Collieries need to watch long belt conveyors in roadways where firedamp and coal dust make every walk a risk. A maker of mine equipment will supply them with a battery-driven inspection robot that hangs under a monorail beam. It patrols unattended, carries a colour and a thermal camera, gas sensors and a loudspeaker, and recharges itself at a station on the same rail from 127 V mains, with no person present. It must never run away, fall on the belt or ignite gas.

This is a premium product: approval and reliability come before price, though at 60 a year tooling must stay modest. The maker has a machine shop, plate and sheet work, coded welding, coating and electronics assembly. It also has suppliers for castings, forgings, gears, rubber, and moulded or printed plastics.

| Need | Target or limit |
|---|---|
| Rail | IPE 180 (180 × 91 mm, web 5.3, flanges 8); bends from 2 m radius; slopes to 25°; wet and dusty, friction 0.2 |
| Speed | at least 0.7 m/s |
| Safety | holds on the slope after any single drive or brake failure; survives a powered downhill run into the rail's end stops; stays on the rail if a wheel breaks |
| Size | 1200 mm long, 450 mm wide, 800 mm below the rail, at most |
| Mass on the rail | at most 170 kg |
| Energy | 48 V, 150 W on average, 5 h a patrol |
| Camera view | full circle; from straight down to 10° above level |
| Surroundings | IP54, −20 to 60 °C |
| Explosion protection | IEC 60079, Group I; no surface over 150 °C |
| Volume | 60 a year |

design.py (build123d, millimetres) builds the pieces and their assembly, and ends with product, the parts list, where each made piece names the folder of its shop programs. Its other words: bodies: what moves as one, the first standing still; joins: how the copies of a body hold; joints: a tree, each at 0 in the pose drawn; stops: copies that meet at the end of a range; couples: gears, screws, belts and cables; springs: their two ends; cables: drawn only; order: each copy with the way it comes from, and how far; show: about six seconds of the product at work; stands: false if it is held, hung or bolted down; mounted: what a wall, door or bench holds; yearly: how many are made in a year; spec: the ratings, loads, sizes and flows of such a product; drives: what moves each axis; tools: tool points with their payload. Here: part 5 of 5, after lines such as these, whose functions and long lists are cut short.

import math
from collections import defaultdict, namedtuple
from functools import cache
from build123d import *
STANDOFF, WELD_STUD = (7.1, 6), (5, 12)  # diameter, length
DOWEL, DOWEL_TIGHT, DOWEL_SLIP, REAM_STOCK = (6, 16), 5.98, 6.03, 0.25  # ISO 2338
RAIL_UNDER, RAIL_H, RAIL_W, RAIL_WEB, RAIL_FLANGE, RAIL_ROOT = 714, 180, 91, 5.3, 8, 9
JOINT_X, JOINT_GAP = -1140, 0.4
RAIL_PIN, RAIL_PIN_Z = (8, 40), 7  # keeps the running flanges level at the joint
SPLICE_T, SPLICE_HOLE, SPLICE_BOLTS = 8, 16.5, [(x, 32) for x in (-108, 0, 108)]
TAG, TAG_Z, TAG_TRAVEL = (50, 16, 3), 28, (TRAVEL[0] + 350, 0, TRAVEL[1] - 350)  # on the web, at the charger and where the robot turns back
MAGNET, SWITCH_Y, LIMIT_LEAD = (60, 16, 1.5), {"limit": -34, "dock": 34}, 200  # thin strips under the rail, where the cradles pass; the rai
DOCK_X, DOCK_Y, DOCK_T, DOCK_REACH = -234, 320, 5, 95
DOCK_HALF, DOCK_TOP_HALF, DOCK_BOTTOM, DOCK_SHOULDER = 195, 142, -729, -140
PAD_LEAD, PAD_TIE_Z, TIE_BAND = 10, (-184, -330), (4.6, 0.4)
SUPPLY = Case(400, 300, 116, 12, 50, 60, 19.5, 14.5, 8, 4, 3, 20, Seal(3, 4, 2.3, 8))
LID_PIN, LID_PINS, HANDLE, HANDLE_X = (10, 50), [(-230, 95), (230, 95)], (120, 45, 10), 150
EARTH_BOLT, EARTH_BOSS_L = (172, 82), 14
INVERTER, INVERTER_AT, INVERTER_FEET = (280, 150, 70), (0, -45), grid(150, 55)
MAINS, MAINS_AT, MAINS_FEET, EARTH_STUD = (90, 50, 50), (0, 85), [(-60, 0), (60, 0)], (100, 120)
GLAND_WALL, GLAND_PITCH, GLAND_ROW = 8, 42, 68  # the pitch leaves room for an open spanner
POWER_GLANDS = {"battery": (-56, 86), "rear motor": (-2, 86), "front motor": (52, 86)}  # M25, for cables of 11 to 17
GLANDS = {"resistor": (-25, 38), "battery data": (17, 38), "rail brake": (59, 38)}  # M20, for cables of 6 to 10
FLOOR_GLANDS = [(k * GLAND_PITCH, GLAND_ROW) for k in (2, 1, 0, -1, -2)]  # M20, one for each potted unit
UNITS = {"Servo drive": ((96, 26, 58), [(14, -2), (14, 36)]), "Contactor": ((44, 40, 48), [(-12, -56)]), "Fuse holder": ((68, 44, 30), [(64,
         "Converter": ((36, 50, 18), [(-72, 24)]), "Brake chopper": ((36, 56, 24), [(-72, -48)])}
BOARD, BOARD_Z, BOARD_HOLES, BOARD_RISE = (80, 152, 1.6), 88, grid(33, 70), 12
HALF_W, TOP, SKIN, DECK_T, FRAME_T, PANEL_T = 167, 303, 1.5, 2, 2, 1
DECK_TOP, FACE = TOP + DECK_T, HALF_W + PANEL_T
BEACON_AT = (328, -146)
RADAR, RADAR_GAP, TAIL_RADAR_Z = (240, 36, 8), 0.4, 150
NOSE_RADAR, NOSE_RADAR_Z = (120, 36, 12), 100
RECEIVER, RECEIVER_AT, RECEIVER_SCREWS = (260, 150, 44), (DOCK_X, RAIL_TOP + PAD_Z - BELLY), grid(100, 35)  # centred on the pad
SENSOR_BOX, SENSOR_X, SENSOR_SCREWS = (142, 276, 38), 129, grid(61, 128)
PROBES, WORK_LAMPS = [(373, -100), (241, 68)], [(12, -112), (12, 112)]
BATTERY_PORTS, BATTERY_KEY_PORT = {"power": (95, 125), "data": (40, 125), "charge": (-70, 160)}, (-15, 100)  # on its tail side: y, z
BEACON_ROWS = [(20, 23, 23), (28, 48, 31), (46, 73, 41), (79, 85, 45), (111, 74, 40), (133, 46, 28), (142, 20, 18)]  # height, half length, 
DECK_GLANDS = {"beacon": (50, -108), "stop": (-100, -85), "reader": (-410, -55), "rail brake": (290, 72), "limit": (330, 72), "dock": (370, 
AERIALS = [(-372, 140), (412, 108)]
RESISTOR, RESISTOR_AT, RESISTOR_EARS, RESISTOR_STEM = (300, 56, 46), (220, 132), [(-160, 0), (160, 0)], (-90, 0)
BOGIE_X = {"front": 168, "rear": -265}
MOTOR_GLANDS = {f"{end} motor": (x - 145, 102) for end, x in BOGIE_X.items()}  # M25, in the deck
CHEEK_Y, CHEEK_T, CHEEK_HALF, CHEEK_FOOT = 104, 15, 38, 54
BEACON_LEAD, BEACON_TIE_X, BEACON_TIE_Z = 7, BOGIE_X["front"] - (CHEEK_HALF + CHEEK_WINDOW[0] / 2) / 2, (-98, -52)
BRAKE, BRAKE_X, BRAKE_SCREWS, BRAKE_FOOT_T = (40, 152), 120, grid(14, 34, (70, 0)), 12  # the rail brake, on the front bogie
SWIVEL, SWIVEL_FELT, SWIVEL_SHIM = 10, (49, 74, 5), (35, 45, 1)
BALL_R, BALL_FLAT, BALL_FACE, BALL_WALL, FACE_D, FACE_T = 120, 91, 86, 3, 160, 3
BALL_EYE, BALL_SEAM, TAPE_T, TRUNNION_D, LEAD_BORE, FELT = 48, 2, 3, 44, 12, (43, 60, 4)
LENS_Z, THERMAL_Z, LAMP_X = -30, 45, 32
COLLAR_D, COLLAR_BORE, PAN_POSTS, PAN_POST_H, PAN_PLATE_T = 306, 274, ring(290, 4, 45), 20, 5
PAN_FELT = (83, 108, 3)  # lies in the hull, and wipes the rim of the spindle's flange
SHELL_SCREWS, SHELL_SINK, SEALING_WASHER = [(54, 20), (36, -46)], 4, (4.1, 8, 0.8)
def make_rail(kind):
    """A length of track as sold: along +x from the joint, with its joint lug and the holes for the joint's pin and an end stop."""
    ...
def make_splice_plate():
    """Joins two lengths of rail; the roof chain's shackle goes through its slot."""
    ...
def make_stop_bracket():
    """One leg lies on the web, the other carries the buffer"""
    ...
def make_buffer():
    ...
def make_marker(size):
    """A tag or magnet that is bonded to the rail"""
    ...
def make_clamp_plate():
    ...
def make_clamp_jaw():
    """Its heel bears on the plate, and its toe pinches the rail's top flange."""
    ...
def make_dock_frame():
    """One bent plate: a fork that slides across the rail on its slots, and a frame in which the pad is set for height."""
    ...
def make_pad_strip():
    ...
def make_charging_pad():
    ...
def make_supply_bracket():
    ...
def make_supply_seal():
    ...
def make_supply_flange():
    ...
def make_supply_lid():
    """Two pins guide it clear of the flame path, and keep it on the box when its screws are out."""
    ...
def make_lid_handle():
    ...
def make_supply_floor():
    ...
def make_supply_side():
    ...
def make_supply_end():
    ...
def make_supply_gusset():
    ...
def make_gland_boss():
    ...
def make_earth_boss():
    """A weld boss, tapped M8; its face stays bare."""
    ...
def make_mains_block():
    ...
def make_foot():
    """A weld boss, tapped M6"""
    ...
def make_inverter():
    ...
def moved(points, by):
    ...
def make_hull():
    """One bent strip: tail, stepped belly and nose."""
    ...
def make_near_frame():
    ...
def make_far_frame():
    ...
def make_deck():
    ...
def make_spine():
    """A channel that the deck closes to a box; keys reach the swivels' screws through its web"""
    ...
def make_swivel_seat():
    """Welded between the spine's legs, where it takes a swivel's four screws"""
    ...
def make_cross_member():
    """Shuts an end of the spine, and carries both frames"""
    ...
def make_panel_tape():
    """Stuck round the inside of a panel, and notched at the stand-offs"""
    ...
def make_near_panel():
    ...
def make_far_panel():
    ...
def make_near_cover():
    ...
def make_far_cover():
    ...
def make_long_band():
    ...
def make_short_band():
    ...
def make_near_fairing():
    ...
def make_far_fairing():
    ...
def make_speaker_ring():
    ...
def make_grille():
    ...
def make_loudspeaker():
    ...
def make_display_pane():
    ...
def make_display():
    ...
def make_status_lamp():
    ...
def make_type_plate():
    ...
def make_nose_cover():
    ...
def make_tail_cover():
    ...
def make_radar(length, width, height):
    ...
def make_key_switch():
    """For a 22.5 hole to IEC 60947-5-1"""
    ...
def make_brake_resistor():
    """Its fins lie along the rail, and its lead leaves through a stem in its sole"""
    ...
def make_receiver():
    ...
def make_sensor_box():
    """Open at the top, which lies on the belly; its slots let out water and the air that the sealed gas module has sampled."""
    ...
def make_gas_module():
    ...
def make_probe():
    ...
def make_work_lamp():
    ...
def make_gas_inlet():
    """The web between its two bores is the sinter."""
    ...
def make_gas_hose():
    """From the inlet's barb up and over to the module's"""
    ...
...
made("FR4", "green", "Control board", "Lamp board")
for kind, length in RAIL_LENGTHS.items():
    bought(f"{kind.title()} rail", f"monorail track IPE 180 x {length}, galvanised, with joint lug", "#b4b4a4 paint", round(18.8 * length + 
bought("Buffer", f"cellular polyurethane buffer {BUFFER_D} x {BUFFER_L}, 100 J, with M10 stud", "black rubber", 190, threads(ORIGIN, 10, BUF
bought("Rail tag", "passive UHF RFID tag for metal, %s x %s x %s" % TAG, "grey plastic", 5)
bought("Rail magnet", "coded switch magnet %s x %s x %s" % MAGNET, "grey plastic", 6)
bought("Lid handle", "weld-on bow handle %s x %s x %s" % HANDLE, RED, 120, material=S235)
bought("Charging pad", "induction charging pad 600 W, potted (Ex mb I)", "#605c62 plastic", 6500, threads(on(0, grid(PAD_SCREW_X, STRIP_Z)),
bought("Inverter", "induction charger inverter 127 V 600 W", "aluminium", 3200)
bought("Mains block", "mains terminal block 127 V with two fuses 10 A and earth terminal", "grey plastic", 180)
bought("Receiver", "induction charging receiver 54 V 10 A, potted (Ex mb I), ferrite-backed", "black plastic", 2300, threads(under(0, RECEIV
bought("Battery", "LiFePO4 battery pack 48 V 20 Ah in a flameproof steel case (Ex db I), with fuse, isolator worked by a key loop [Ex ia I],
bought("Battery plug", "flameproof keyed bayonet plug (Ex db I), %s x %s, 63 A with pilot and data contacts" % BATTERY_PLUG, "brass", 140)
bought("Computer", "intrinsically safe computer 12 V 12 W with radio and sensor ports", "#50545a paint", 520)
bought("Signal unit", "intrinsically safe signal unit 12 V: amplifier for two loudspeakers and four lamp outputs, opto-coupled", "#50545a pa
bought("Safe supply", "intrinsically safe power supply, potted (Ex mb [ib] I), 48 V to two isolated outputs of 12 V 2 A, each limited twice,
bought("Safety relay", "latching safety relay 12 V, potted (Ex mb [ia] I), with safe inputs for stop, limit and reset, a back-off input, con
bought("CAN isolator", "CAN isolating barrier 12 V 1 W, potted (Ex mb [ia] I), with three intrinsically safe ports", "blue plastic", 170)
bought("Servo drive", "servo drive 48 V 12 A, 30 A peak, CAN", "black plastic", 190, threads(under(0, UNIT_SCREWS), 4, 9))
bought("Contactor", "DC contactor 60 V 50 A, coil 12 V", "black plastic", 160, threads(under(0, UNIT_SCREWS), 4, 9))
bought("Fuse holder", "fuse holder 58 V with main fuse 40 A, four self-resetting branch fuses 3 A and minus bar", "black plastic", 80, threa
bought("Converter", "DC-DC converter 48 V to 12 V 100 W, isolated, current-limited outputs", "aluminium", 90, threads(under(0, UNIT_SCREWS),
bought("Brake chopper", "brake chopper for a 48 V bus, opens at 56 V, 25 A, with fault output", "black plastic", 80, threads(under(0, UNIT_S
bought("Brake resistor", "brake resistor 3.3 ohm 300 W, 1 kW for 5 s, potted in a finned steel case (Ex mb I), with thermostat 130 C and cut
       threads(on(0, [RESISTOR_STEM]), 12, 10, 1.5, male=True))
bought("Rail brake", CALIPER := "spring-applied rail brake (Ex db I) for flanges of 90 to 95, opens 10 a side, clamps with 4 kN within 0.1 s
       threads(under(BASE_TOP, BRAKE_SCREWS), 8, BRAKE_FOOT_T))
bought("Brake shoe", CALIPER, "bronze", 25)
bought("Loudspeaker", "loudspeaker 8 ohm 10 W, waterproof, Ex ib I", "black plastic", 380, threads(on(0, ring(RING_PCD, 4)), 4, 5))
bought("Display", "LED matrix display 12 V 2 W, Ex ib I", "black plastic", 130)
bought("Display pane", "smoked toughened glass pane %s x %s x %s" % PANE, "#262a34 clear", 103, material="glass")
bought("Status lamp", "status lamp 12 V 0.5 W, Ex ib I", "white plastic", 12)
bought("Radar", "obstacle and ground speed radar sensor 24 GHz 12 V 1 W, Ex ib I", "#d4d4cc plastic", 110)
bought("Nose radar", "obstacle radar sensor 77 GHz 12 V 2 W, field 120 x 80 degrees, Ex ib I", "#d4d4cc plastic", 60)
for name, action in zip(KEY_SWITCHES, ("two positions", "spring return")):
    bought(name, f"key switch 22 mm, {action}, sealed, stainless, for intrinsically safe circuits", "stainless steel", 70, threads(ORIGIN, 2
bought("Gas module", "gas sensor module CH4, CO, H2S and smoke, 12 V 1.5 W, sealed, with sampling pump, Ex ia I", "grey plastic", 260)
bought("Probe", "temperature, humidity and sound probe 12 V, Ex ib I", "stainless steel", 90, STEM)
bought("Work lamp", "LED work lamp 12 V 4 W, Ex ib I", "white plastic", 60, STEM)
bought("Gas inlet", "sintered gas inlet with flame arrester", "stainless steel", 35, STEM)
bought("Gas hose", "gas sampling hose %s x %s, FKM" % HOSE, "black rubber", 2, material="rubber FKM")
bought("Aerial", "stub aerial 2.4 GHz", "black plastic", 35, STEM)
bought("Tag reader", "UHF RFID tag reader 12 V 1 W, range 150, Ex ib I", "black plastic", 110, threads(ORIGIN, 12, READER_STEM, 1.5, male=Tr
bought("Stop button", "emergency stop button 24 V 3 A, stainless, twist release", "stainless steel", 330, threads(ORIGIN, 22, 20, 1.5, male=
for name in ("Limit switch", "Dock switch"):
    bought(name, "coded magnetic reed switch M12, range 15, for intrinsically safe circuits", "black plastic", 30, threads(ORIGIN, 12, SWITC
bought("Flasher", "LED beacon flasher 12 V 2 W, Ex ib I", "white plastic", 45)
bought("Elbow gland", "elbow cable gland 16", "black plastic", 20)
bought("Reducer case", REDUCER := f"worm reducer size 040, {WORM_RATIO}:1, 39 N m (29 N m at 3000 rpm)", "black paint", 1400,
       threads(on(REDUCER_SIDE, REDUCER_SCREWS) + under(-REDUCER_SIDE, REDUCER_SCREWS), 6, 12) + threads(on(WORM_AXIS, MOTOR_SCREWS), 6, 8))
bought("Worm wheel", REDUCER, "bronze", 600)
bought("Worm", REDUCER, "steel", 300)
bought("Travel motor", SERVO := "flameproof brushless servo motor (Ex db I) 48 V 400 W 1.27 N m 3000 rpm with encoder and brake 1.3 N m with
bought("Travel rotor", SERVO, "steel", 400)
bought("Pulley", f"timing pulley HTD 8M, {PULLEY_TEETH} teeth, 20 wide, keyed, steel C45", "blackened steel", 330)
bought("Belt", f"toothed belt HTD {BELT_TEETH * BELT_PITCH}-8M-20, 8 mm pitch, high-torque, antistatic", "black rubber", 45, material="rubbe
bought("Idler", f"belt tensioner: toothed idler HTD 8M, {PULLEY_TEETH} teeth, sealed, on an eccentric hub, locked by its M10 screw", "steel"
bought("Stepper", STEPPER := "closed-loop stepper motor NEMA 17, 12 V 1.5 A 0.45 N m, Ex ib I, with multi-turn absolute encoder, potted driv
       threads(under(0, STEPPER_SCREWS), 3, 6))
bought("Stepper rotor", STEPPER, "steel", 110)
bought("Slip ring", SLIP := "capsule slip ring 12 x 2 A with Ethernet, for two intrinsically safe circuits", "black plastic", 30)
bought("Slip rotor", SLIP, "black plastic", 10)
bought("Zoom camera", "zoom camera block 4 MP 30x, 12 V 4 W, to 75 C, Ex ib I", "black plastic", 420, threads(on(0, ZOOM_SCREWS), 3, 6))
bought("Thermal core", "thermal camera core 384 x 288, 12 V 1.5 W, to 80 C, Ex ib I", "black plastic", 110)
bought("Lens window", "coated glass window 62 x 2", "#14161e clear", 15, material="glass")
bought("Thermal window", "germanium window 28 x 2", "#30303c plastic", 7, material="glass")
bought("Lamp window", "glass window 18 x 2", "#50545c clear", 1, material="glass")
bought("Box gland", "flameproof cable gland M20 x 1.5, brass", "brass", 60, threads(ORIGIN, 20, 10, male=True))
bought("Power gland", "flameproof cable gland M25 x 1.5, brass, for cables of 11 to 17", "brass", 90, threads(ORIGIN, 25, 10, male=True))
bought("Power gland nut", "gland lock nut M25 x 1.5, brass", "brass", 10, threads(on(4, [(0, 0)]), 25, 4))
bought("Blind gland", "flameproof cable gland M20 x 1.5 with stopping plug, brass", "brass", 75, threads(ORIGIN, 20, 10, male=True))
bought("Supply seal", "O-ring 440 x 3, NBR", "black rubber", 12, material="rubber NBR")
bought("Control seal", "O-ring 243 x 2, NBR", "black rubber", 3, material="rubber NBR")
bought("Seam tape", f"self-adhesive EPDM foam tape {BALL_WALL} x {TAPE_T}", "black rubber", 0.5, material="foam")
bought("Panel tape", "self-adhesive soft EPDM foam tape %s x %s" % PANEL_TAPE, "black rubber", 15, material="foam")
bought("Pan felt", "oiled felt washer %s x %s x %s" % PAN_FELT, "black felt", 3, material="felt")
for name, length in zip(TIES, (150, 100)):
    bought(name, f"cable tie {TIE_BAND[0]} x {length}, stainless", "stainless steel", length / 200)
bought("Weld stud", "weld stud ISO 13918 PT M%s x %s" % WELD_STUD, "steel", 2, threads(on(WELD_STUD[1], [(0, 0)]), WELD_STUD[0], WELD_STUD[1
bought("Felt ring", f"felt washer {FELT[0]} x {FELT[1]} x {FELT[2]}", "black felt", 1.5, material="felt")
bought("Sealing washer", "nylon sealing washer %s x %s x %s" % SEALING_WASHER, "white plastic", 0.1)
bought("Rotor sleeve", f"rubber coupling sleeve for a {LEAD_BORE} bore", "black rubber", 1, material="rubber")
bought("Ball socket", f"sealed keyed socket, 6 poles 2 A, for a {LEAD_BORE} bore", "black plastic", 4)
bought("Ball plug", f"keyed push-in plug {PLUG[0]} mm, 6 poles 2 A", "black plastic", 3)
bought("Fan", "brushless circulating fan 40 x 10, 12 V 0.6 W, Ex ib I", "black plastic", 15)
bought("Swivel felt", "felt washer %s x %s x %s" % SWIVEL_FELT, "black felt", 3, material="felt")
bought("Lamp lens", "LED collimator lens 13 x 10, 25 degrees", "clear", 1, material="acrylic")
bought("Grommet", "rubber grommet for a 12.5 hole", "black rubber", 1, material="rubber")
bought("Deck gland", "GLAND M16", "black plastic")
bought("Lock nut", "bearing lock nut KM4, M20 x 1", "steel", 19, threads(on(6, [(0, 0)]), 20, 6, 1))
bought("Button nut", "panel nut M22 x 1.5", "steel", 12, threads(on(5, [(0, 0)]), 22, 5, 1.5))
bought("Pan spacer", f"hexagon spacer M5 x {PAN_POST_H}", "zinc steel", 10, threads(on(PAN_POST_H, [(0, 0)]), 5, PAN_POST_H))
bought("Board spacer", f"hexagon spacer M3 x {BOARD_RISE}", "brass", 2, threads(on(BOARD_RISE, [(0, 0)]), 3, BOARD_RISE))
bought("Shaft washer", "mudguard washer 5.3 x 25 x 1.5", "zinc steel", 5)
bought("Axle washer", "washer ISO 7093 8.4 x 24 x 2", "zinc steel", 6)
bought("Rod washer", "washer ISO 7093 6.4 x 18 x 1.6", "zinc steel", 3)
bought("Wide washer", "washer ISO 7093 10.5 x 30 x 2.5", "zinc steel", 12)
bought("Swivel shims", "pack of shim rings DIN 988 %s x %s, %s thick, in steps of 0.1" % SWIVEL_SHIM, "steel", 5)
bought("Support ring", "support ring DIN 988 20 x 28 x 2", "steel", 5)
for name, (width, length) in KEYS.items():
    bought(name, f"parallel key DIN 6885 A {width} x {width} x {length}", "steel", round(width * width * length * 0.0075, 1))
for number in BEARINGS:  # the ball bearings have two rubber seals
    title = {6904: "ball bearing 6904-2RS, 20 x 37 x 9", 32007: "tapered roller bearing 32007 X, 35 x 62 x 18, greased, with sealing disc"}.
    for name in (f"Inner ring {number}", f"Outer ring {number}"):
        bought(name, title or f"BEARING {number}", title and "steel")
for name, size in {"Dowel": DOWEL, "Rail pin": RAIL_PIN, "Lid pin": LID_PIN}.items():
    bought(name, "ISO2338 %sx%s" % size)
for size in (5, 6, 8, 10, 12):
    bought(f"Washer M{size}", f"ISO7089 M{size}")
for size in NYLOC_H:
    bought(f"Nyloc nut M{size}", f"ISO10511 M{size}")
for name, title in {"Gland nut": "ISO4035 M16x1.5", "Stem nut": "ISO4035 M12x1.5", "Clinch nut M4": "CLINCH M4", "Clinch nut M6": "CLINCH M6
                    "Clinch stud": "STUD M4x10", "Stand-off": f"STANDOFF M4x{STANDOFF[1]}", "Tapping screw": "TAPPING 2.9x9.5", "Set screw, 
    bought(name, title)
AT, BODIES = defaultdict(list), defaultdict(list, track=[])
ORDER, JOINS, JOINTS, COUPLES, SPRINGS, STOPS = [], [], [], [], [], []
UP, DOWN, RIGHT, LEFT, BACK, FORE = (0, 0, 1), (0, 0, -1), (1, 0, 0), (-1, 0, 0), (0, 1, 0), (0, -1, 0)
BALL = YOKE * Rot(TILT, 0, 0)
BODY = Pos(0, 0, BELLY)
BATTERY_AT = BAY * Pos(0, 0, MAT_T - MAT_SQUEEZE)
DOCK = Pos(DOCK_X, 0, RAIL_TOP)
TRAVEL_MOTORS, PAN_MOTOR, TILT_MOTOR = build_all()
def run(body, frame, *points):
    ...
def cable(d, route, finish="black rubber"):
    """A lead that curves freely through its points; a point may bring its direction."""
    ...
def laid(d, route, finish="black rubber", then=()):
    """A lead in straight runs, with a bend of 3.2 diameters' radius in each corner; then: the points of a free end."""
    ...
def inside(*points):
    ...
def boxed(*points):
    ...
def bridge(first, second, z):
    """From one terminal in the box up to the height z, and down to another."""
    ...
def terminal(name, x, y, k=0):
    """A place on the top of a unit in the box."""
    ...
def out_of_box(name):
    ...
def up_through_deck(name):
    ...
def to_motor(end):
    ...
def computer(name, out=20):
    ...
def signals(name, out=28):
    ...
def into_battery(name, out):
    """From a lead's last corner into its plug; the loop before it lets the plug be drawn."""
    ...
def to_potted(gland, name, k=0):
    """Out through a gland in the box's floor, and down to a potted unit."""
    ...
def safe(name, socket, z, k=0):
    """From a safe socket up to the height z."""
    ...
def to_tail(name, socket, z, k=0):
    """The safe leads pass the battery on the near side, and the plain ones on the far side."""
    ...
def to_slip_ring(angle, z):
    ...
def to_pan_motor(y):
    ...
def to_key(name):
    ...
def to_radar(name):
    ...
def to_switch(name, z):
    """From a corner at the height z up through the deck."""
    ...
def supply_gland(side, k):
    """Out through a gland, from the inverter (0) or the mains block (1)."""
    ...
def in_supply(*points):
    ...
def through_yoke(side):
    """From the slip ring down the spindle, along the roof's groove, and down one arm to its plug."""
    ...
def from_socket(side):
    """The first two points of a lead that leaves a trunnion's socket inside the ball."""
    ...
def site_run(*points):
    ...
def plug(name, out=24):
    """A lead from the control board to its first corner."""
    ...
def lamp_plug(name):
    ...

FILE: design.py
# Supply rails
#   127 V mains, 5 A: blue cable, fused block and inverter in the supply box, grey cable, pad; the receiver gives the battery 54 V, 10 A.
#   The block's earth goes to a stud of its own in the box, and a second lead bonds the box to the rail.
#   48 V, 20 A rated and 40 A at peak, in 6 mm2 (a two-core cable of 14): battery, 40 A fuse, contactor, two servo drives and the brake chopper;
#     each drive has one hybrid cable of 13 to its motor, encoder and brake.
#   48 V branches, each on a 3 A fuse, in 0.5 mm2: converter, first and third safe supply, and behind the contactor the second.
#   12 V, 2.6 A of the converter's 8, in 1.5 mm2: control board; from there the three brakes, the contactor's coil, the safety relay, the CAN isolator and the battery's data port.
#   5 V and 3.3 V, 0.3 A: regulators on the control board, for its controller and CAN transceiver.
#   Six intrinsically safe outputs of 12 V, 2 A:
#     first supply: computer with radars, gas module, probes, tag reader and dock switch 1.6 A; cameras, lamps and fan in the ball 0.7 A;
#     second supply: pan stepper 1.5 A; tilt stepper 1.5 A;
#     third supply, to the signal unit: work lamps, beacon, displays and status lamps 1.3 A; amplifier and loudspeakers 1.8 A.
# Firedamp: 48 V and the plain 12 V stay in flameproof cases (control box, battery, travel motors, rail brake), in potted units and in the mine cables between them.
#   No intrinsically safe circuit enters the box: each starts at a socket of a safe supply, the CAN isolator, the safety relay or the battery, and its units are bought for it, to IP54.
# The main switch's key opens the battery's isolator, so that nothing outside the pack is live when a plug is drawn or the box is opened.
# Stop circuit: the stop button or the limit switch drops the safety relay, whose contact lies in series with the contactor's coil and the three brakes:
#   travel, pan and tilt lose their power, and the brakes fall. The reset key closes the relay again. After a limit trip, and only then, the controller's back-off
#   output does so too, and bridges the limit switch for 10 s of creep away from the buffer. With the three hand releases set, a dead robot is towed by a sling through a cheek's window.
# Runaway: the floor radar measures the speed over ground; at 1.2 times the set speed the controller lets the brakes fall. The rail brake needs no belt or tyre:
#   on a wet rail (0.2) it holds 1600 N, and 25 degrees pull with 620.
# Braking: 25 degrees downhill the motors return 290 W, 170 more than copper and other loads take. When the battery takes none, the chopper holds the bus
#   at 56 V on the resistor, which runs 65 K over the air; its thermostat slows the descent, and its cut-out keeps it under the 150 C that coal dust allows.
# Obstacles: the nose and tail radars look level, and the nose's field takes in the whole robot from 0.55 m on.
# CAN joins control board, servo drives and battery, and through the isolator the computer and the steppers' own drivers.
# Position: the tags set the count of the motors' encoders, and the dock switch stops the receiver within 10 of the pad's middle.
# Video: the thermal core feeds the zoom camera's encoder, whose Ethernet lead goes through the slip ring to the computer and its radio.
# Heat: the control box loses 17 W, which its tray leads straight into 0.25 m2 of wall: at 60 C the tray has 75 C and the board 79. The safe supplies' 14 W go
#   into the belly, with their cases at 77 C. The balanced ball asks little current of its stepper, so 10 W in all warm its stirred air by 10 K.
#   The battery is warmed before a charge below 0 C, and waits for its charge above 50 C: docked, the robot turns off drives, steppers and lamps, so that the pack
#   lies within 3 K of the air, and the charger is hung where that stays under 45 C. Over 45 C the servo drives lower their current.
# The plugs on the leads' ends, other than the ball's and the battery's, and the ties inside the body aren't drawn
CABLES = [
    cable(10, supply_gland(1, 1) + site_run((-440, 25, 48), (-340, -10, 32), (-150, -25, 30), (150, -25, 26), (450, -25, 30), (700, -25, 65), (950, -25, 160)), "#2a48b8 plastic"),
    cable(10, supply_gland(-1, 1) + site_run((-1110, 62, 65), (-1290, 50, 40), (-1430, -20, 14), (-1700, -34, 10), (-2150, -34, 10)), "#2a48b8 plastic"),
    cable(PAD_LEAD, supply_gland(1, 0) + site_run((-455, -160, 50), (-418, -270, -20), (-433, -316, -130))
          + [("track", point(DOCK, -DOCK_HALF - PAD_LEAD / 2, DOCK_T / 2 - DOCK_Y, z), DOWN) for z in PAD_TIE_Z]
          + site_run((-505, -300, -410), (-540, -285, -475), (-520, -276, -538), (-450, -274, -565), (-406, -274, -565)), "#8a8c90 plastic"),
    cable(7, in_supply((0, MAINS_AT[1] - MAINS[1] / 2, 45), (0, INVERTER_AT[1] + INVERTER[1] / 2, 45))),
    cable(3, in_supply((MAINS[0] / 2, 103, 50), (66, 108, 46), (80, 116, 22), (EARTH_STUD[0] - 7, EARTH_STUD[1], EARTH_BOSS_L + 3)), "#9ac020 plastic"),
    cable(4, in_supply((-EARTH_BOLT[0] - 7, SUPPLY.width / 2 + EARTH_BOSS_L + 4, EARTH_BOLT[1]), (-215, 168, 66), (-255, 120, 30))
          + site_run((-1030, 62, 52), (JOINT_X + SPLICE_BOLTS[2][0], 42, SPLICE_BOLTS[2][1] + 13)), "#9ac020 plastic"),
    # Power
    laid(8, inside((DOCK_X, 14 - FACE, RECEIVER_AT[1]), (DOCK_X, -90, RECEIVER_AT[1])) + into_battery("charge", 40)),
    laid(14, boxed(terminal("Fuse holder", -20, 0), (50, *POWER_GLANDS["battery"])) + out_of_box("battery") + inside((106, 56, 81), (106, 138, 245), (-145, 138, 245)) + into_battery("power", 50)),
    laid(7, plug("battery", 42) + boxed((30, *GLANDS["battery data"])) + out_of_box("battery data") + inside((125, 8, 154), (88, 45, 154), (88, 153, 154), (88, 153, 245), (-175, 153, 245))
         + into_battery("data", 80)),
    laid(13, boxed(terminal("Servo drive", 22, 0, 1), (66, *POWER_GLANDS["front motor"])) + out_of_box("front motor")
         + inside((130, 56, 189), (88, 90, 244), (*MOTOR_GLANDS["front motor"], 249)) + to_motor("front")),
    laid(13, boxed(terminal("Servo drive", 22, 0), (60, *POWER_GLANDS["rear motor"])) + out_of_box("rear motor")
         + inside((110, 56, 135), (106, 121, 245), (-200, 121, 245), (*MOTOR_GLANDS["rear motor"], 245)) + to_motor("rear")),
    laid(7, plug("rail brake", 36) + boxed((20, *GLANDS["rail brake"])) + out_of_box("rail brake") + inside((128, 8, 196), (128, 24, 249), (*DECK_GLANDS["rail brake"], 249))
         + up_through_deck("rail brake") + inside((*DECK_GLANDS["rail brake"], 345))
         + run("front bogie", Pos(BOGIE_X["front"] + BRAKE_X, 0, RAIL_UNDER), (0, 105, -110), (0, 35, -110))),
    laid(7, boxed((-54, -25, 28), (-20, *GLANDS["resistor"])) + out_of_box("resistor") + inside((130, 8, 112), (130, 132, 112), (*moved([RESISTOR_STEM], RESISTOR_AT)[0], DECK_TOP - 10))),
    laid(5, bridge(terminal("Fuse holder", -28, -16), terminal("Contactor", 12, -12), 80), "red plastic"),
    *[laid(5, bridge(terminal("Contactor", -6 - 8 * k, 10), terminal("Servo drive", -32 - 8 * k, 0, k), 90 + 8 * k), "red plastic") for k in (0, 1)],
    *[laid(5, bridge(terminal("Fuse holder", -30 + 8 * k, 17), terminal("Servo drive", -18, 0, k), 100 + 8 * k)) for k in (0, 1)],
    *[laid(4, bridge(terminal("Brake chopper", 12, 16 - 8 * k), terminal("Servo drive", -44, 4 - 10 * k), 88), colour) for k, colour in enumerate(("red plastic", "black rubber"))],
    laid(3, bridge(terminal("Brake chopper", 12, 24), terminal("Servo drive", -44, 10), 82)),  # the thermostat's signal, which the drive passes on by CAN
    laid(3, bridge(terminal("Contactor", 4, 15), terminal("Fuse holder", -12, 19), 74)),
    laid(4, bridge(terminal("Fuse holder", 2, 17), terminal("Converter", 12, 4), 76)),
    laid(5, plug("converter", 20) + boxed((-62, 6, 57), terminal("Converter", 10, -18))),
    laid(3, plug("contactor", 36) + boxed((-46, -56, 54), (-34, -56, 54))),
    *[laid(3, plug(f"{end} drive") + boxed((-44, y, 64), (-34, y, 64))) for end, (_, y) in zip(("rear", "front"), UNITS["Servo drive"][1])],
    laid(6, plug("relay", 40) + boxed((*FLOOR_GLANDS[0], 118)) + to_potted(0, "Safety relay")),
    laid(6, plug("isolator", 40) + boxed((*FLOOR_GLANDS[1], 118)) + to_potted(1, "CAN isolator")),
    *[laid(6, bridge(terminal("Fuse holder", 12 + 9 * k, 17), (*FLOOR_GLANDS[2 + k], 20), 117 + 7 * k) + to_potted(2 + k, "Safe supply", k)) for k in (0, 1)],
    laid(6, bridge(terminal("Fuse holder", 30, 17), (-58, GLAND_ROW, 52), 131) + boxed((*FLOOR_GLANDS[4], 22)) + to_potted(4, "Safe supply", 2)),
    # Intrinsically safe circuits
    laid(6, to_tail("Safety relay", 2, 215) + inside((*DECK_GLANDS["stop"], 235)) + up_through_deck("stop") + inside((*DECK_GLANDS["stop"], 402), (-62, -102, 402), (-36, -102, 402))),
    laid(6, safe("Safety relay", 0, 236) + to_switch("limit", 236)),
    laid(4, to_tail("Safety relay", 1, 205) + to_key("Reset switch")),
    laid(4, run("robot", BODY * BATTERY_AT * battery_sockets([BATTERY_KEY_PORT])[0], (0, 0, 0), (0, 0, 60)) + inside((-250, 30, 205)) + to_key("Main switch")),
    laid(6, computer("dock", 70) + to_switch("dock", 250)),
    laid(5, safe("Safe supply", 0, 222) + computer("feed", 50)[::-1]),
    laid(4, safe("CAN isolator", 0, 215) + computer("bus", 40)[::-1]),
    laid(4, to_tail("Safe supply", 1, 195) + to_slip_ring(225, 225)),
    laid(4, to_tail("Safe supply", 1, 185, 1) + to_slip_ring(315, 205)),
    laid(4, to_tail("CAN isolator", 2, 175) + to_slip_ring(45, 215)),
    laid(4, to_tail("Safe supply", 0, 150, 1) + inside((-190, -90, 145)) + to_pan_motor(6)),
    laid(4, to_tail("CAN isolator", 1, 140) + inside((-200, -90, 140)) + to_pan_motor(-6)),
    *[laid(5, safe("Safe supply", k, 54, 2) + inside((318 + 8 * k, -96, 80), (x, -96, 256), (x, 1, 256)) + signals(name)[::-1]) for k, (name, x) in enumerate([("feed", 281), ("amplifier", 297)])],
    laid(4, computer("video") + to_slip_ring(135, 238)),
    laid(4, computer("signals", 150) + inside((313, 1, 244)) + signals("computer")[::-1]),
    laid(BEACON_LEAD, signals("beacon") + inside((345, 1, 241), (*DECK_GLANDS["beacon"], 250)) + up_through_deck("beacon"),
         then=inside((62, -126, 366), (112, -134, 392))
         + [("front bogie", [BEACON_TIE_X, -CHEEK_Y - CHEEK_T - BEACON_LEAD / 2, RAIL_UNDER + z], UP) for z in BEACON_TIE_Z]
         + inside((186, -130, 522), (243, -140, 492), (274, -146, 469), (BEACON_AT[0] - 34, BEACON_AT[1], DECK_TOP + BEACON_ROWS[-1][0] + 18))),
    cable(4, inside(*[(*BEACON_AT, DECK_TOP + z) for z in (BEACON_ROWS[-1][0] - 8, 114)])),
    laid(4, computer("reader") + inside((*DECK_GLANDS["reader"], 250)) + up_through_deck("reader"), then=inside((-414, -72, 356), (-424, -101, 385), (-420, -104, 480), (-410, -100, 513))),
    laid(3, computer("tail radar") + inside((-330, -35, 190)) + to_radar("tail")),
    laid(3, computer("tail aerial") + inside((-200, 85, 262), (*AERIALS[0], 266), (*AERIALS[0], 295))),
    laid(3, computer("nose aerial") + inside((200, 85, 256), (*AERIALS[1], 262), (*AERIALS[1], 295))),
    laid(3, computer("nose radar") + inside((140, 35, 234), (428, 20, 234)) + to_radar("nose")),
    laid(3, computer("floor radar") + inside((140, 12, 234), (413, -10, 234)) + to_radar("floor")),
    laid(3, computer("gas") + inside((92, -7, 70), (SENSOR_X, 0, 30), (SENSOR_X, 0, -5))),
    laid(3, computer("near probe") + inside((86, -104, 100), (*PROBES[0], 100), (*PROBES[0], 10))),
    laid(3, computer("far probe") + inside((92, 14, 28), (PROBES[1][0], 20, 28), (*PROBES[1], 28), (*PROBES[1], 10))),
    laid(3, signals("work lamp") + inside((329, 1, 234), (92, -100, 228), (92, -112, 14), (40, -112, 14), (*WORK_LAMPS[0], 10))),
    cable(3, inside((*WORK_LAMPS[0], 10), (12, -92, 13), (12, 0, 8), (12, 92, 13), (*WORK_LAMPS[1], 10))),
    *[laid(4, signals(f"{name} display") + inside((x, 1, 261), (260, side * 95, 261), (180, side * 124, 261), (180, side * 149, 261))) for name, side, x in (("near", -1, 361), ("far", 1, 377))],
    *[cable(3, inside((295, side * 149, 251), (300, side * 134, 253), (320, side * 132, 257), (328, side * 144, 258), (328, side * 158, 258))) for side in (-1, 1)],
    *[laid(4, signals(f"{name} speaker") + inside((x, 1, 258), (360, side * 134, 268), (343, side * 134, 137))) for name, side, x in (("near", -1, 393), ("far", 1, 409))],
    # One plug feeds the cameras and takes their Ethernet, the other feeds the tilt stepper and takes its CAN
    *[cable(3, through_yoke(side)) for side in (-1, 1)],
    cable(3, from_socket(1) + run("tilt", BALL, (52, -2, 3), (46, -8, 16), (44, -8, 34), (44, -2, 43), (44, 7.6, 45))),
    cable(3, from_socket(-1) + run("tilt", BALL, (-51, 0, 5), (-45, -4, 22), (-42, -30, 32), lamp_plug("slip ring"))),
    cable(3, from_socket(-1) + run("tilt", BALL, (-52, 1, -4), (-43, 2, -10), (-30, 2, -12))),
    cable(3, run("tilt", BALL, (-6, -22, 44), (-10, -10, 43), (-32, -6, 36), (-38, -6, 20), (-39, -6, 2), (-39, -6, -22), (-30, -6, -32))),
    cable(3, run("tilt", BALL, lamp_plug("fan"), (41, -38, 36), (28, -12, 52), (-20, -8, 60), (-44, -8, 61), (-55, -8, 61))),
    cable(3, run("tilt", BALL, lamp_plug("thermal core"), (25, -48, 33), (23, -40, 37), (16, -38, 40))),
    cable(3, run("tilt", BALL, lamp_plug("zoom camera"), (-26, -40, 32), (-32, -12, 32), (-41, 8, 24), (-42, 10, 4), (-39, 10, -12), (-30, 10, -18))),
]

if __name__ == "__main__":
    assembly = Compound(children=[
        *[at * make_splice_plate() for at in AT["Splice plate"]],  # Splice plate
        *[at * make_spring_seat() for at in AT["Spring seat"]],  # Spring seat
        *[at * make_stop_bracket() for at in AT["Stop bracket"]],  # Stop bracket
        *[at * make_support_hub() for at in AT["Support hub"]],  # Support hub
        *[at * make_king_washer() for at in AT["King washer"]],  # King washer
        *[at * make_clamp_plate() for at in AT["Clamp plate"]],  # Clamp plate
        *[at * make_clamp_jaw() for at in AT["Clamp jaw"]],  # Clamp jaw
        *[at * make_control_leg() for at in AT["Control leg"]],  # Control leg
        *[at * make_control_floor() for at in AT["Control floor"]],  # Control floor
        *[at * make_control_side() for at in AT["Control side"]],  # Control side
        *[at * make_control_end() for at in AT["Control end"]],  # Control end
        *[at * make_gland_wall() for at in AT["Gland wall"]],  # Gland wall
        *[at * make_control_flange() for at in AT["Control flange"]],  # Control flange
        *[at * make_control_lid() for at in AT["Control lid"]],  # Control lid
        *[at * make_dock_frame() for at in AT["Dock frame"]],  # Dock frame
        *[at * make_supply_bracket() for at in AT["Supply bracket"]],  # Supply bracket
        *[at * make_supply_floor() for at in AT["Supply floor"]],  # Supply floor
        *[at * make_supply_side() for at in AT["Supply side"]],  # Supply side
        *[at * make_supply_end() for at in AT["Supply end"]],  # Supply end
        *[at * make_supply_gusset() for at in AT["Supply gusset"]],  # Supply gusset
        *[at * make_supply_flange() for at in AT["Supply flange"]],  # Supply flange
        *[at * make_supply_lid() for at in AT["Supply lid"]],  # Supply lid
        *[at * make_gland_boss() for at in AT["Gland boss"]],  # Gland boss
        *[at * make_earth_boss() for at in AT["Earth boss"]],  # Earth boss
        *[at * make_foot() for at in AT["Supply foot"]],  # Supply foot
        *[at * make_spine() for at in AT["Spine"]],  # Spine
        *[at * make_swivel_seat() for at in AT["Swivel seat"]],  # Swivel seat
        *[at * make_cross_member() for at in AT["Cross member"]],  # Cross member
        *[at * make_near_frame() for at in AT["Near frame"]],  # Near frame
        *[at * make_far_frame() for at in AT["Far frame"]],  # Far frame
        *[at * make_deck() for at in AT["Deck"]],  # Deck
        *[at * make_hull() for at in AT["Hull"]],  # Hull
        *[at * make_battery_post() for at in AT["Battery post"]],  # Battery post
        *[at * make_near_panel() for at in AT["Near panel"]],  # Near panel
        *[at * make_far_panel() for at in AT["Far panel"]],  # Far panel
        *[at * make_reader_post() for at in AT["Reader post"]],  # Reader post
        *[at * make_switch_post() for at in AT["Switch post"]],  # Switch post
        *[at * make_beacon_socket() for at in AT["Beacon socket"]],  # Beacon socket
        *[at * make_battery_tray() for at in AT["Battery tray"]],  # Battery tray
        *[at * make_battery_strap() for at in AT["Battery strap"]],  # Battery strap
        *[at * make_computer_shelf() for at in AT["Computer shelf"]],  # Computer shelf
        *[at * make_knob_bracket() for at in AT["Knob bracket"]],  # Knob bracket
        *[at * make_control_tray() for at in AT["Control tray"]],  # Control tray
        *[at * make_pan_plate() for at in AT["Pan plate"]],  # Pan plate
        *[at * make_battery_mat() for at in AT["Battery mat"]],  # Battery mat
        *[at * make_pad_strip() for at in AT["Pad strip"]],  # Pad strip
        *[at * make_type_plate() for at in AT["Type plate"]],  # Type plate
        *[at * make_collar() for at in AT["Collar"]],  # Collar
        *[at * make_spring_rod() for at in AT["Spring rod"]],  # Spring rod
        *[at * make_roller_post() for at in AT["Roller post"]],  # Roller post
        *[at * make_support_axle() for at in AT["Support axle"]],  # Support axle
        *[at * make_hub_spacer() for at in AT["Hub spacer"]],  # Hub spacer
        *[at * make_pan_spindle() for at in AT["Pan spindle"]],  # Pan spindle
        *[at * make_pan_sleeve() for at in AT["Pan sleeve"]],  # Pan sleeve
        *[at * make_swivel_sleeve() for at in AT["Swivel sleeve"]],  # Swivel sleeve
        *[at * make_king_ring() for at in AT["King ring"]],  # King ring
        *[at * make_grille() for at in AT["Grille"]],  # Grille
        *[at * make_near_cover() for at in AT["Near cover"]],  # Near cover
        *[at * make_far_cover() for at in AT["Far cover"]],  # Far cover
        *[at * make_nose_cover() for at in AT["Nose cover"]],  # Nose cover
        *[at * make_tail_cover() for at in AT["Tail cover"]],  # Tail cover
        *[at * make_near_fairing() for at in AT["Near fairing"]],  # Near fairing
        *[at * make_far_fairing() for at in AT["Far fairing"]],  # Far fairing
        *[at * make_yoke() for at in AT["Yoke"]],  # Yoke
        *[at * make_arm_cover() for at in AT["Arm cover"]],  # Arm cover
        *[at * make_ball_front() for at in AT["Ball front"]],  # Ball front
        *[at * make_ball_back() for at in AT["Ball back"]],  # Ball back
        *[at * make_belt_guard() for at in AT["Belt guard"]],  # Belt guard
        *[at * make_sensor_box() for at in AT["Sensor box"]],  # Sensor box
        *[at * make_long_band() for at in AT["Long band"]],  # Long band
        *[at * make_short_band() for at in AT["Short band"]],  # Short band
        *[at * make_beacon_lens() for at in AT["Beacon lens"]],  # Beacon lens
        *[at * make_face_plate() for at in AT["Face plate"]],  # Face plate
        *[at * make_lens_bezel() for at in AT["Lens bezel"]],  # Lens bezel
        *[at * make_thermal_bezel() for at in AT["Thermal bezel"]],  # Thermal bezel
        *[at * make_speaker_ring() for at in AT["Speaker ring"]],  # Speaker ring
        *[at * make_pinion() for at in AT["Pinion"]],  # Pinion
        *[at * make_bogie_base() for at in AT["Bogie base"]],  # Bogie base
        *[at * make_cheek() for at in AT["Cheek"]],  # Cheek
        *[at * make_right_block() for at in AT["Right block"]],  # Right block
        *[at * make_left_block() for at in AT["Left block"]],  # Left block
        *[at * make_cradle_top() for at in AT["Cradle top"]],  # Cradle top
        *[at * make_near_cradle_side() for at in AT["Near cradle side"]],  # Near cradle side
        *[at * make_far_cradle_side() for at in AT["Far cradle side"]],  # Far cradle side
        *[at * make_swivel_housing() for at in AT["Swivel housing"]],  # Swivel housing
        *[at * make_drive_hub() for at in AT["Drive hub"]],  # Drive hub
        *[at * make_pan_housing() for at in AT["Pan housing"]],  # Pan housing
        *[at * make_trunnion() for at in AT["Trunnion"]],  # Trunnion
        *[at * make_plain_trunnion() for at in AT["Plain trunnion"]],  # Plain trunnion
        *[at * make_motor_plate() for at in AT["Motor plate"]],  # Motor plate
        *[at * make_plain_plate() for at in AT["Plain plate"]],  # Plain plate
        *[at * make_camera_shelf() for at in AT["Camera shelf"]],  # Camera shelf
        *[at * make_guide_roller() for at in AT["Guide roller"]],  # Guide roller
        *[at * make_cradle_bush() for at in AT["Cradle bush"]],  # Cradle bush
        *[at * make_gear() for at in AT["Gear"]],  # Gear
        *[at * make_drive_shaft() for at in AT["Drive shaft"]],  # Drive shaft
        *[at * make_reducer_shaft() for at in AT["Reducer shaft"]],  # Reducer shaft
        *[at * make_king_pin() for at in AT["King pin"]],  # King pin
        *[at * make_drive_spring() for at in AT["Drive spring"]],  # Drive spring
        *[at * make_support_tyre() for at in AT["Support tyre"]],  # Support tyre
        *[at * make_drive_tyre() for at in AT["Drive tyre"]],  # Drive tyre
        *[at * make_control_board() for at in AT["Control board"]],  # Control board
        *[at * make_lamp_board() for at in AT["Lamp board"]],  # Lamp board
        *[at * make_rail("long") for at in AT["Long rail"]],  # Long rail
        *[at * make_rail("short") for at in AT["Short rail"]],  # Short rail
        *[at * make_buffer() for at in AT["Buffer"]],  # Buffer
        *[at * make_marker(TAG) for at in AT["Rail tag"]],  # Rail tag
        *[at * make_marker(MAGNET) for at in AT["Rail magnet"]],  # Rail magnet
        *[at * make_lid_handle() for at in AT["Lid handle"]],  # Lid handle
        *[at * make_charging_pad() for at in AT["Charging pad"]],  # Charging pad
        *[at * make_inverter() for at in AT["Inverter"]],  # Inverter
        *[at * make_mains_block() for at in AT["Mains block"]],  # Mains block
        *[at * make_receiver() for at in AT["Receiver"]],  # Receiver
        *[at * make_battery() for at in AT["Battery"]],  # Battery
        *[at * make_battery_plug() for at in AT["Battery plug"]],  # Battery plug
        *[at * make_electronics("Computer") for at in AT["Computer"]],  # Computer
        *[at * make_electronics("Signal unit") for at in AT["Signal unit"]],  # Signal unit
        *[at * make_potted("Safe supply") for at in AT["Safe supply"]],  # Safe supply
        *[at * make_potted("Safety relay") for at in AT["Safety relay"]],  # Safety relay
        *[at * make_potted("CAN isolator") for at in AT["CAN isolator"]],  # CAN isolator
        *[at * make_unit("Servo drive") for at in AT["Servo drive"]],  # Servo drive
        *[at * make_unit("Contactor") for at in AT["Contactor"]],  # Contactor
        *[at * make_unit("Fuse holder") for at in AT["Fuse holder"]],  # Fuse holder
        *[at * make_unit("Converter") for at in AT["Converter"]],  # Converter
        *[at * make_unit("Brake chopper") for at in AT["Brake chopper"]],  # Brake chopper
        *[at * make_brake_resistor() for at in AT["Brake resistor"]],  # Brake resistor
        *[at * make_rail_brake() for at in AT["Rail brake"]],  # Rail brake
        *[at * make_brake_shoe() for at in AT["Brake shoe"]],  # Brake shoe
        *[at * make_loudspeaker() for at in AT["Loudspeaker"]],  # Loudspeaker
        *[at * make_display() for at in AT["Display"]],  # Display
        *[at * make_display_pane() for at in AT["Display pane"]],  # Display pane
        *[at * make_status_lamp() for at in AT["Status lamp"]],  # Status lamp
        *[at * make_radar(*RADAR) for at in AT["Radar"]],  # Radar
        *[at * make_radar(*NOSE_RADAR) for at in AT["Nose radar"]],  # Nose radar
        *[at * make_key_switch() for at in AT["Main switch"]],  # Main switch
        *[at * make_key_switch() for at in AT["Reset switch"]],  # Reset switch
        *[at * make_gas_module() for at in AT["Gas module"]],  # Gas module
        *[at * make_probe() for at in AT["Probe"]],  # Probe
        *[at * make_work_lamp() for at in AT["Work lamp"]],  # Work lamp
        *[at * make_gas_inlet() for at in AT["Gas inlet"]],  # Gas inlet

        *[at * make_gas_hose() for at in AT["Gas hose"]],  # Gas hose
        *[at * make_aerial() for at in AT["Aerial"]],  # Aerial
        *[at * make_tag_reader() for at in AT["Tag reader"]],  # Tag reader
        *[at * make_stop_button() for at in AT["Stop button"]],  # Stop button
        *[at * make_rail_switch() for at in AT["Limit switch"]],  # Limit switch
        *[at * make_rail_switch() for at in AT["Dock switch"]],  # Dock switch
        *[at * make_flasher() for at in AT["Flasher"]],  # Flasher
        *[at * make_elbow_gland() for at in AT["Elbow gland"]],  # Elbow gland
        *[at * make_reducer_case() for at in AT["Reducer case"]],  # Reducer case
        *[at * make_worm_wheel() for at in AT["Worm wheel"]],  # Worm wheel
        *[at * make_worm() for at in AT["Worm"]],  # Worm
        *[at * make_travel_motor() for at in AT["Travel motor"]],  # Travel motor
        *[at * make_travel_rotor() for at in AT["Travel rotor"]],  # Travel rotor
        *[at * make_pulley() for at in AT["Pulley"]],  # Pulley
        *[at * make_belt() for at in AT["Belt"]],  # Belt
        *[at * make_idler() for at in AT["Idler"]],  # Idler
        *[at * make_stepper() for at in AT["Stepper"]],  # Stepper
        *[at * make_stepper_rotor() for at in AT["Stepper rotor"]],  # Stepper rotor
        *[at * make_slip_ring() for at in AT["Slip ring"]],  # Slip ring
        *[at * make_slip_rotor() for at in AT["Slip rotor"]],  # Slip rotor
        *[at * make_zoom_camera() for at in AT["Zoom camera"]],  # Zoom camera
        *[at * make_thermal_core() for at in AT["Thermal core"]],  # Thermal core
        *[at * make_window("Lens window") for at in AT["Lens window"]],  # Lens window
        *[at * make_window("Thermal window") for at in AT["Thermal window"]],  # Thermal window
        *[at * make_window("Lamp window") for at in AT["Lamp window"]],  # Lamp window
        *[at * make_gland(20, 24, 10, 10.5) for at in AT["Box gland"]],  # Box gland
        *[at * make_gland(25, 30, 10, 17) for at in AT["Power gland"]],  # Power gland
        *[at * make_nut(25, 30, 4) for at in AT["Power gland nut"]],  # Power gland nut
        *[at * make_gland(20, 24, 10, 0) for at in AT["Blind gland"]],  # Blind gland
        *[at * make_supply_seal() for at in AT["Supply seal"]],  # Supply seal
        *[at * make_control_seal() for at in AT["Control seal"]],  # Control seal
        *[at * make_seam_tape() for at in AT["Seam tape"]],  # Seam tape
        *[at * make_panel_tape() for at in AT["Panel tape"]],  # Panel tape
        *[at * make_washer(*PAN_FELT) for at in AT["Pan felt"]],  # Pan felt
        *[at * make_tie("Beacon tie") for at in AT["Beacon tie"]],  # Beacon tie
        *[at * make_tie("Pad tie") for at in AT["Pad tie"]],  # Pad tie
        *[at * make_weld_stud() for at in AT["Weld stud"]],  # Weld stud
        *[at * make_washer(*FELT) for at in AT["Felt ring"]],  # Felt ring
        *[at * make_washer(*SEALING_WASHER) for at in AT["Sealing washer"]],  # Sealing washer
        *[at * make_rotor_sleeve() for at in AT["Rotor sleeve"]],  # Rotor sleeve
        *[at * make_ball_socket() for at in AT["Ball socket"]],  # Ball socket
        *[at * make_ball_plug() for at in AT["Ball plug"]],  # Ball plug
        *[at * make_fan() for at in AT["Fan"]],  # Fan
        *[at * make_washer(*SWIVEL_FELT) for at in AT["Swivel felt"]],  # Swivel felt
        *[at * make_lamp_lens() for at in AT["Lamp lens"]],  # Lamp lens
        *[at * make_grommet(4, SKIN) for at in AT["Grommet"]],  # Grommet
        *[at * make_gland(16, 19, 8, 8.5) for at in AT["Deck gland"]],  # Deck gland
        *[at * make_lock_nut() for at in AT["Lock nut"]],  # Lock nut
        *[at * make_nut(22, 28, 5) for at in AT["Button nut"]],  # Button nut
        *[at * make_nut(5, 9, PAN_POST_H) for at in AT["Pan spacer"]],  # Pan spacer
        *[at * make_nut(3, 5.5, BOARD_RISE) for at in AT["Board spacer"]],  # Board spacer
        *[at * make_washer(5.3, 25, 1.5) for at in AT["Shaft washer"]],  # Shaft washer
        *[at * make_washer(8.4, 24, 2) for at in AT["Axle washer"]],  # Axle washer
        *[at * make_washer(6.4, 18, 1.6) for at in AT["Rod washer"]],  # Rod washer
        *[at * make_washer(10.5, 30, 2.5) for at in AT["Wide washer"]],  # Wide washer
        *[at * make_washer(*SWIVEL_SHIM) for at in AT["Swivel shims"]],  # Swivel shims
        *[at * make_washer(20.1, 28, 2) for at in AT["Support ring"]],  # Support ring
        *[at * make_key("Wheel key") for at in AT["Wheel key"]],  # Wheel key
        *[at * make_key("Pulley key") for at in AT["Pulley key"]],  # Pulley key
        *[at * make_key("Reducer key") for at in AT["Reducer key"]],  # Reducer key
        *[at * make_inner_ring(6004) for at in AT["Inner ring 6004"]],  # Inner ring 6004
        *[at * make_outer_ring(6004) for at in AT["Outer ring 6004"]],  # Outer ring 6004
        *[at * make_inner_ring(6202) for at in AT["Inner ring 6202"]],  # Inner ring 6202
        *[at * make_outer_ring(6202) for at in AT["Outer ring 6202"]],  # Outer ring 6202
        *[at * make_inner_ring(6204) for at in AT["Inner ring 6204"]],  # Inner ring 6204
        *[at * make_outer_ring(6204) for at in AT["Outer ring 6204"]],  # Outer ring 6204
        *[at * make_inner_ring(6804) for at in AT["Inner ring 6804"]],  # Inner ring 6804
        *[at * make_outer_ring(6804) for at in AT["Outer ring 6804"]],  # Outer ring 6804
        *[at * make_inner_ring(6904) for at in AT["Inner ring 6904"]],  # Inner ring 6904
        *[at * make_outer_ring(6904) for at in AT["Outer ring 6904"]],  # Outer ring 6904
        *[at * make_inner_ring(32007) for at in AT["Inner ring 32007"]],  # Inner ring 32007
        *[at * make_outer_ring(32007) for at in AT["Outer ring 32007"]],  # Outer ring 32007
        *[at * make_dowel(*DOWEL) for at in AT["Dowel"]],  # Dowel
        *[at * make_dowel(*RAIL_PIN) for at in AT["Rail pin"]],  # Rail pin
        *[at * make_dowel(*LID_PIN) for at in AT["Lid pin"]],  # Lid pin
        *[at * make_washer(5.3, 10, 1) for at in AT["Washer M5"]],  # Washer M5
        *[at * make_washer(6.4, 12, 1.6) for at in AT["Washer M6"]],  # Washer M6
        *[at * make_washer(8.4, 16, 1.6) for at in AT["Washer M8"]],  # Washer M8
        *[at * make_washer(10.5, 20, 2) for at in AT["Washer M10"]],  # Washer M10
        *[at * make_washer(13, 24, 2.5) for at in AT["Washer M12"]],  # Washer M12
        *[at * make_nyloc_nut(4, 7, 3.2) for at in AT["Nyloc nut M4"]],  # Nyloc nut M4
        *[at * make_nyloc_nut(5, 8, 4.7) for at in AT["Nyloc nut M5"]],  # Nyloc nut M5
        *[at * make_nyloc_nut(10, 16, 8.4) for at in AT["Nyloc nut M10"]],  # Nyloc nut M10
        *[at * make_nyloc_nut(12, 18, 10.8) for at in AT["Nyloc nut M12"]],  # Nyloc nut M12
        *[at * make_nyloc_nut(16, 24, 14.8) for at in AT["Nyloc nut M16"]],  # Nyloc nut M16
        *[at * make_nut(16, 24, 8) for at in AT["Gland nut"]],  # Gland nut
        *[at * make_nut(12, 18, 6) for at in AT["Stem nut"]],  # Stem nut
        *[at * make_clinch_nut(4) for at in AT["Clinch nut M4"]],  # Clinch nut M4
        *[at * make_clinch_nut(6) for at in AT["Clinch nut M6"]],  # Clinch nut M6
        *[at * make_stud() for at in AT["Clinch stud"]],  # Clinch stud
        *[at * make_washer(4, *STANDOFF) for at in AT["Stand-off"]],  # Stand-off
        *[at * make_tapping_screw() for at in AT["Tapping screw"]],  # Tapping screw
        *[at * make_set_screw() for at in AT["Set screw, thread lock"]],  # Set screw, thread lock
        *[at * make_screw("Hex", 16, 90) for at in AT["Hex screw M16x90"]],  # Hex screw M16x90
        *[at * make_screw("Button", 6, 12) for at in AT["Button screw M6x12, thread lock"]],  # Button screw M6x12, thread lock
        *[at * make_screw("Cap", 12, 30) for at in AT["Cap screw M12x30, thread lock"]],  # Cap screw M12x30, thread lock
        *[at * make_screw("Cap", 8, 25) for at in AT["Cap screw M8x25, thread lock"]],  # Cap screw M8x25, thread lock
        *[at * make_screw("Cap", 6, 16) for at in AT["Cap screw M6x16, thread lock"]],  # Cap screw M6x16, thread lock
        *[at * make_screw("Countersunk", 6, 20) for at in AT["Countersunk screw M6x20, thread lock"]],  # Countersunk screw M6x20, thread lock
        *[at * make_screw("Countersunk", 6, 16) for at in AT["Countersunk screw M6x16, thread lock"]],  # Countersunk screw M6x16, thread lock
        *[at * make_screw("Button", 5, 12) for at in AT["Button screw M5x12, thread lock"]],  # Button screw M5x12, thread lock
        *[at * make_screw("Button", 4, 10) for at in AT["Button screw M4x10, nylon patch"]],  # Button screw M4x10, nylon patch
        *[at * make_screw("Button", 8, 16) for at in AT["Button screw M8x16, thread lock"]],  # Button screw M8x16, thread lock
        *[at * make_screw("Cap", 6, 30) for at in AT["Cap screw M6x30, thread lock"]],  # Cap screw M6x30, thread lock
        *[at * make_screw("Cap", 10, 55) for at in AT["Cap screw M10x55, thread lock"]],  # Cap screw M10x55, thread lock
        *[at * make_screw("Cap", 8, 30) for at in AT["Cap screw M8x30, thread lock"]],  # Cap screw M8x30, thread lock
        *[at * make_screw("Button", 4, 14) for at in AT["Button screw M4x14, thread lock"]],  # Button screw M4x14, thread lock
        *[at * make_screw("Button", 4, 10) for at in AT["Button screw M4x10, thread lock"]],  # Button screw M4x10, thread lock
        *[at * make_screw("Button", 3, 10) for at in AT["Button screw M3x10, thread lock"]],  # Button screw M3x10, thread lock
        *[at * make_screw("Cap", 3, 8) for at in AT["Cap screw M3x8, thread lock"]],  # Cap screw M3x8, thread lock
        *[at * make_screw("Countersunk", 4, 10) for at in AT["Countersunk screw M4x10, thread lock"]],  # Countersunk screw M4x10, thread lock
        *[at * make_screw("Cap", 8, 16) for at in AT["Cap screw M8x16, nylon patch"]],  # Cap screw M8x16, nylon patch
        *[at * make_screw("Cap", 8, 20) for at in AT["Cap screw M8x20, thread lock"]],  # Cap screw M8x20, thread lock
        *[at * make_screw("Cap", 4, 40) for at in AT["Cap screw M4x40, nylon patch"]],  # Cap screw M4x40, nylon patch
        *[at * make_screw("Button", 4, 12) for at in AT["Button screw M4x12, nylon patch"]],  # Button screw M4x12, nylon patch
        *[at * make_screw("Button", 4, 20) for at in AT["Button screw M4x20"]],  # Button screw M4x20
        *[at * make_screw("Button", 4, 25) for at in AT["Button screw M4x25, nylon patch"]],  # Button screw M4x25, nylon patch
        *[at * make_screw("Button", 4, 8) for at in AT["Button screw M4x8, nylon patch"]],  # Button screw M4x8, nylon patch
        *[at * make_screw("Button", 4, 14) for at in AT["Button screw M4x14, nylon patch"]],  # Button screw M4x14, nylon patch
        *[at * make_screw("Button", 5, 14) for at in AT["Button screw M5x14, nylon patch"]],  # Button screw M5x14, nylon patch
        *[at * make_screw("Cap", 3, 12) for at in AT["Cap screw M3x12, thread lock"]],  # Cap screw M3x12, thread lock
        *[at * make_screw("Button", 3, 14) for at in AT["Button screw M3x14, thread lock"]],  # Button screw M3x14, thread lock
        *[at * make_screw("Button", 4, 20) for at in AT["Button screw M4x20, thread lock"]],  # Button screw M4x20, thread lock
        *[at * make_screw("Cap", 3, 16) for at in AT["Cap screw M3x16, nylon patch"]],  # Cap screw M3x16, nylon patch
        *[at * make_screw("Button", 4, 20) for at in AT["Button screw M4x20, nylon patch"]],  # Button screw M4x20, nylon patch
        *[at * make_screw("Cap", 4, 14) for at in AT["Cap screw M4x14, nylon patch"]],  # Cap screw M4x14, nylon patch
        *[at * make_screw("Hex", 10, 40) for at in AT["Hex screw M10x40"]],  # Hex screw M10x40
        *[at * make_screw("Hex", 10, 30) for at in AT["Hex screw M10x30, thread lock"]],  # Hex screw M10x30, thread lock
        *[at * make_screw("Countersunk", 10, 40) for at in AT["Countersunk screw M10x40, thread lock"]],  # Countersunk screw M10x40, thread lock
        *[at * make_screw("Hex", 8, 12) for at in AT["Hex screw M8x12, nylon patch"]],  # Hex screw M8x12, nylon patch
        *[at * make_screw("Countersunk", 10, 30) for at in AT["Countersunk screw M10x30, nylon patch"]],  # Countersunk screw M10x30, nylon patch
        *[at * make_screw("Hex", 12, 40) for at in AT["Hex screw M12x40"]],  # Hex screw M12x40
        *[at * make_screw("Button", 6, 16) for at in AT["Button screw M6x16, nylon patch"]],  # Button screw M6x16, nylon patch
        *[at * make_screw("Cap", 6, 14) for at in AT["Cap screw M6x14, nylon patch"]],  # Cap screw M6x14, nylon patch
        *[at * make_screw("Hex", 10, 35) for at in AT["Hex screw M10x35, thread lock"]],  # Hex screw M10x35, thread lock
    ])

product = {
    "name": "Rail-mounted mine inspection robot",
    "yearly": 60,
    "pieces": PIECES,
    "bodies": BODIES,
    "joins": JOINS,
    "joints": JOINTS,
    "couples": COUPLES,
    "stops": STOPS,
    "springs": SPRINGS,
    "cables": CABLES,
    "order": ORDER,
    "drives": [
        # Two motors of 1.27 N m, 20:1 and the belt at 77 %, on wheels of 100; at top speed the reducers allow 1160 N, and a slope of 25 degrees asks 730.
        # On a wet, dusty rail (0.2) the wheels grip with 840 N, and 735 when worn; the peak is the servo drives' current limit.
        # A brake stop puts 28 N m on a reducer and 90 MPa on a pulley's key.
        {"joint": "travel", "by": TRAVEL_MOTORS[:2], "rated": 780, "peak": 1000, "speed": 785, "brake": True},
        # Steppers of 0.45 N m, 5:1; their geared encoders count whole turns without power, so neither axis needs homing
        {"joint": "pan", "by": PAN_MOTOR, "rated": 1.6, "peak": 2.1, "speed": 60},
        {"joint": "tilt", "by": TILT_MOTOR, "rated": 1.6, "peak": 2.1, "speed": 40},
    ],
    "tools": [{"on": "Lens window-1", "at": point(BALL, 0, 1 - BALL_FACE, LENS_Z), "payload_kg": 0}],  # it carries only its own instruments
    "show": [
        {"move": {"travel": -300, "pan": 60, "tilt": -25}, "seconds": 1.5},
        {"move": {"travel": -1200, "pan": -70, "tilt": 20}, "seconds": 2},
        {"move": {"pan": 150, "tilt": 55}, "seconds": 1.5},
        {"move": {"travel": 0, "pan": 0, "tilt": 0}, "seconds": 2},
    ],
    "stands": False,
    "mounted": ["Long rail-1", "Short rail-1"],  # the roof's chains, which carry them, are left off
    # with its flameproof battery and motors and its steel outside, this robot has about 148 kg, which the sums for drive, swivels and buffers take; rail and charger have 187
    "spec": {"grams": 335000, "volts": 48, "watts": 150, "ip": 54, "run_hours": 5, "celsius": [-20, 60]},
}
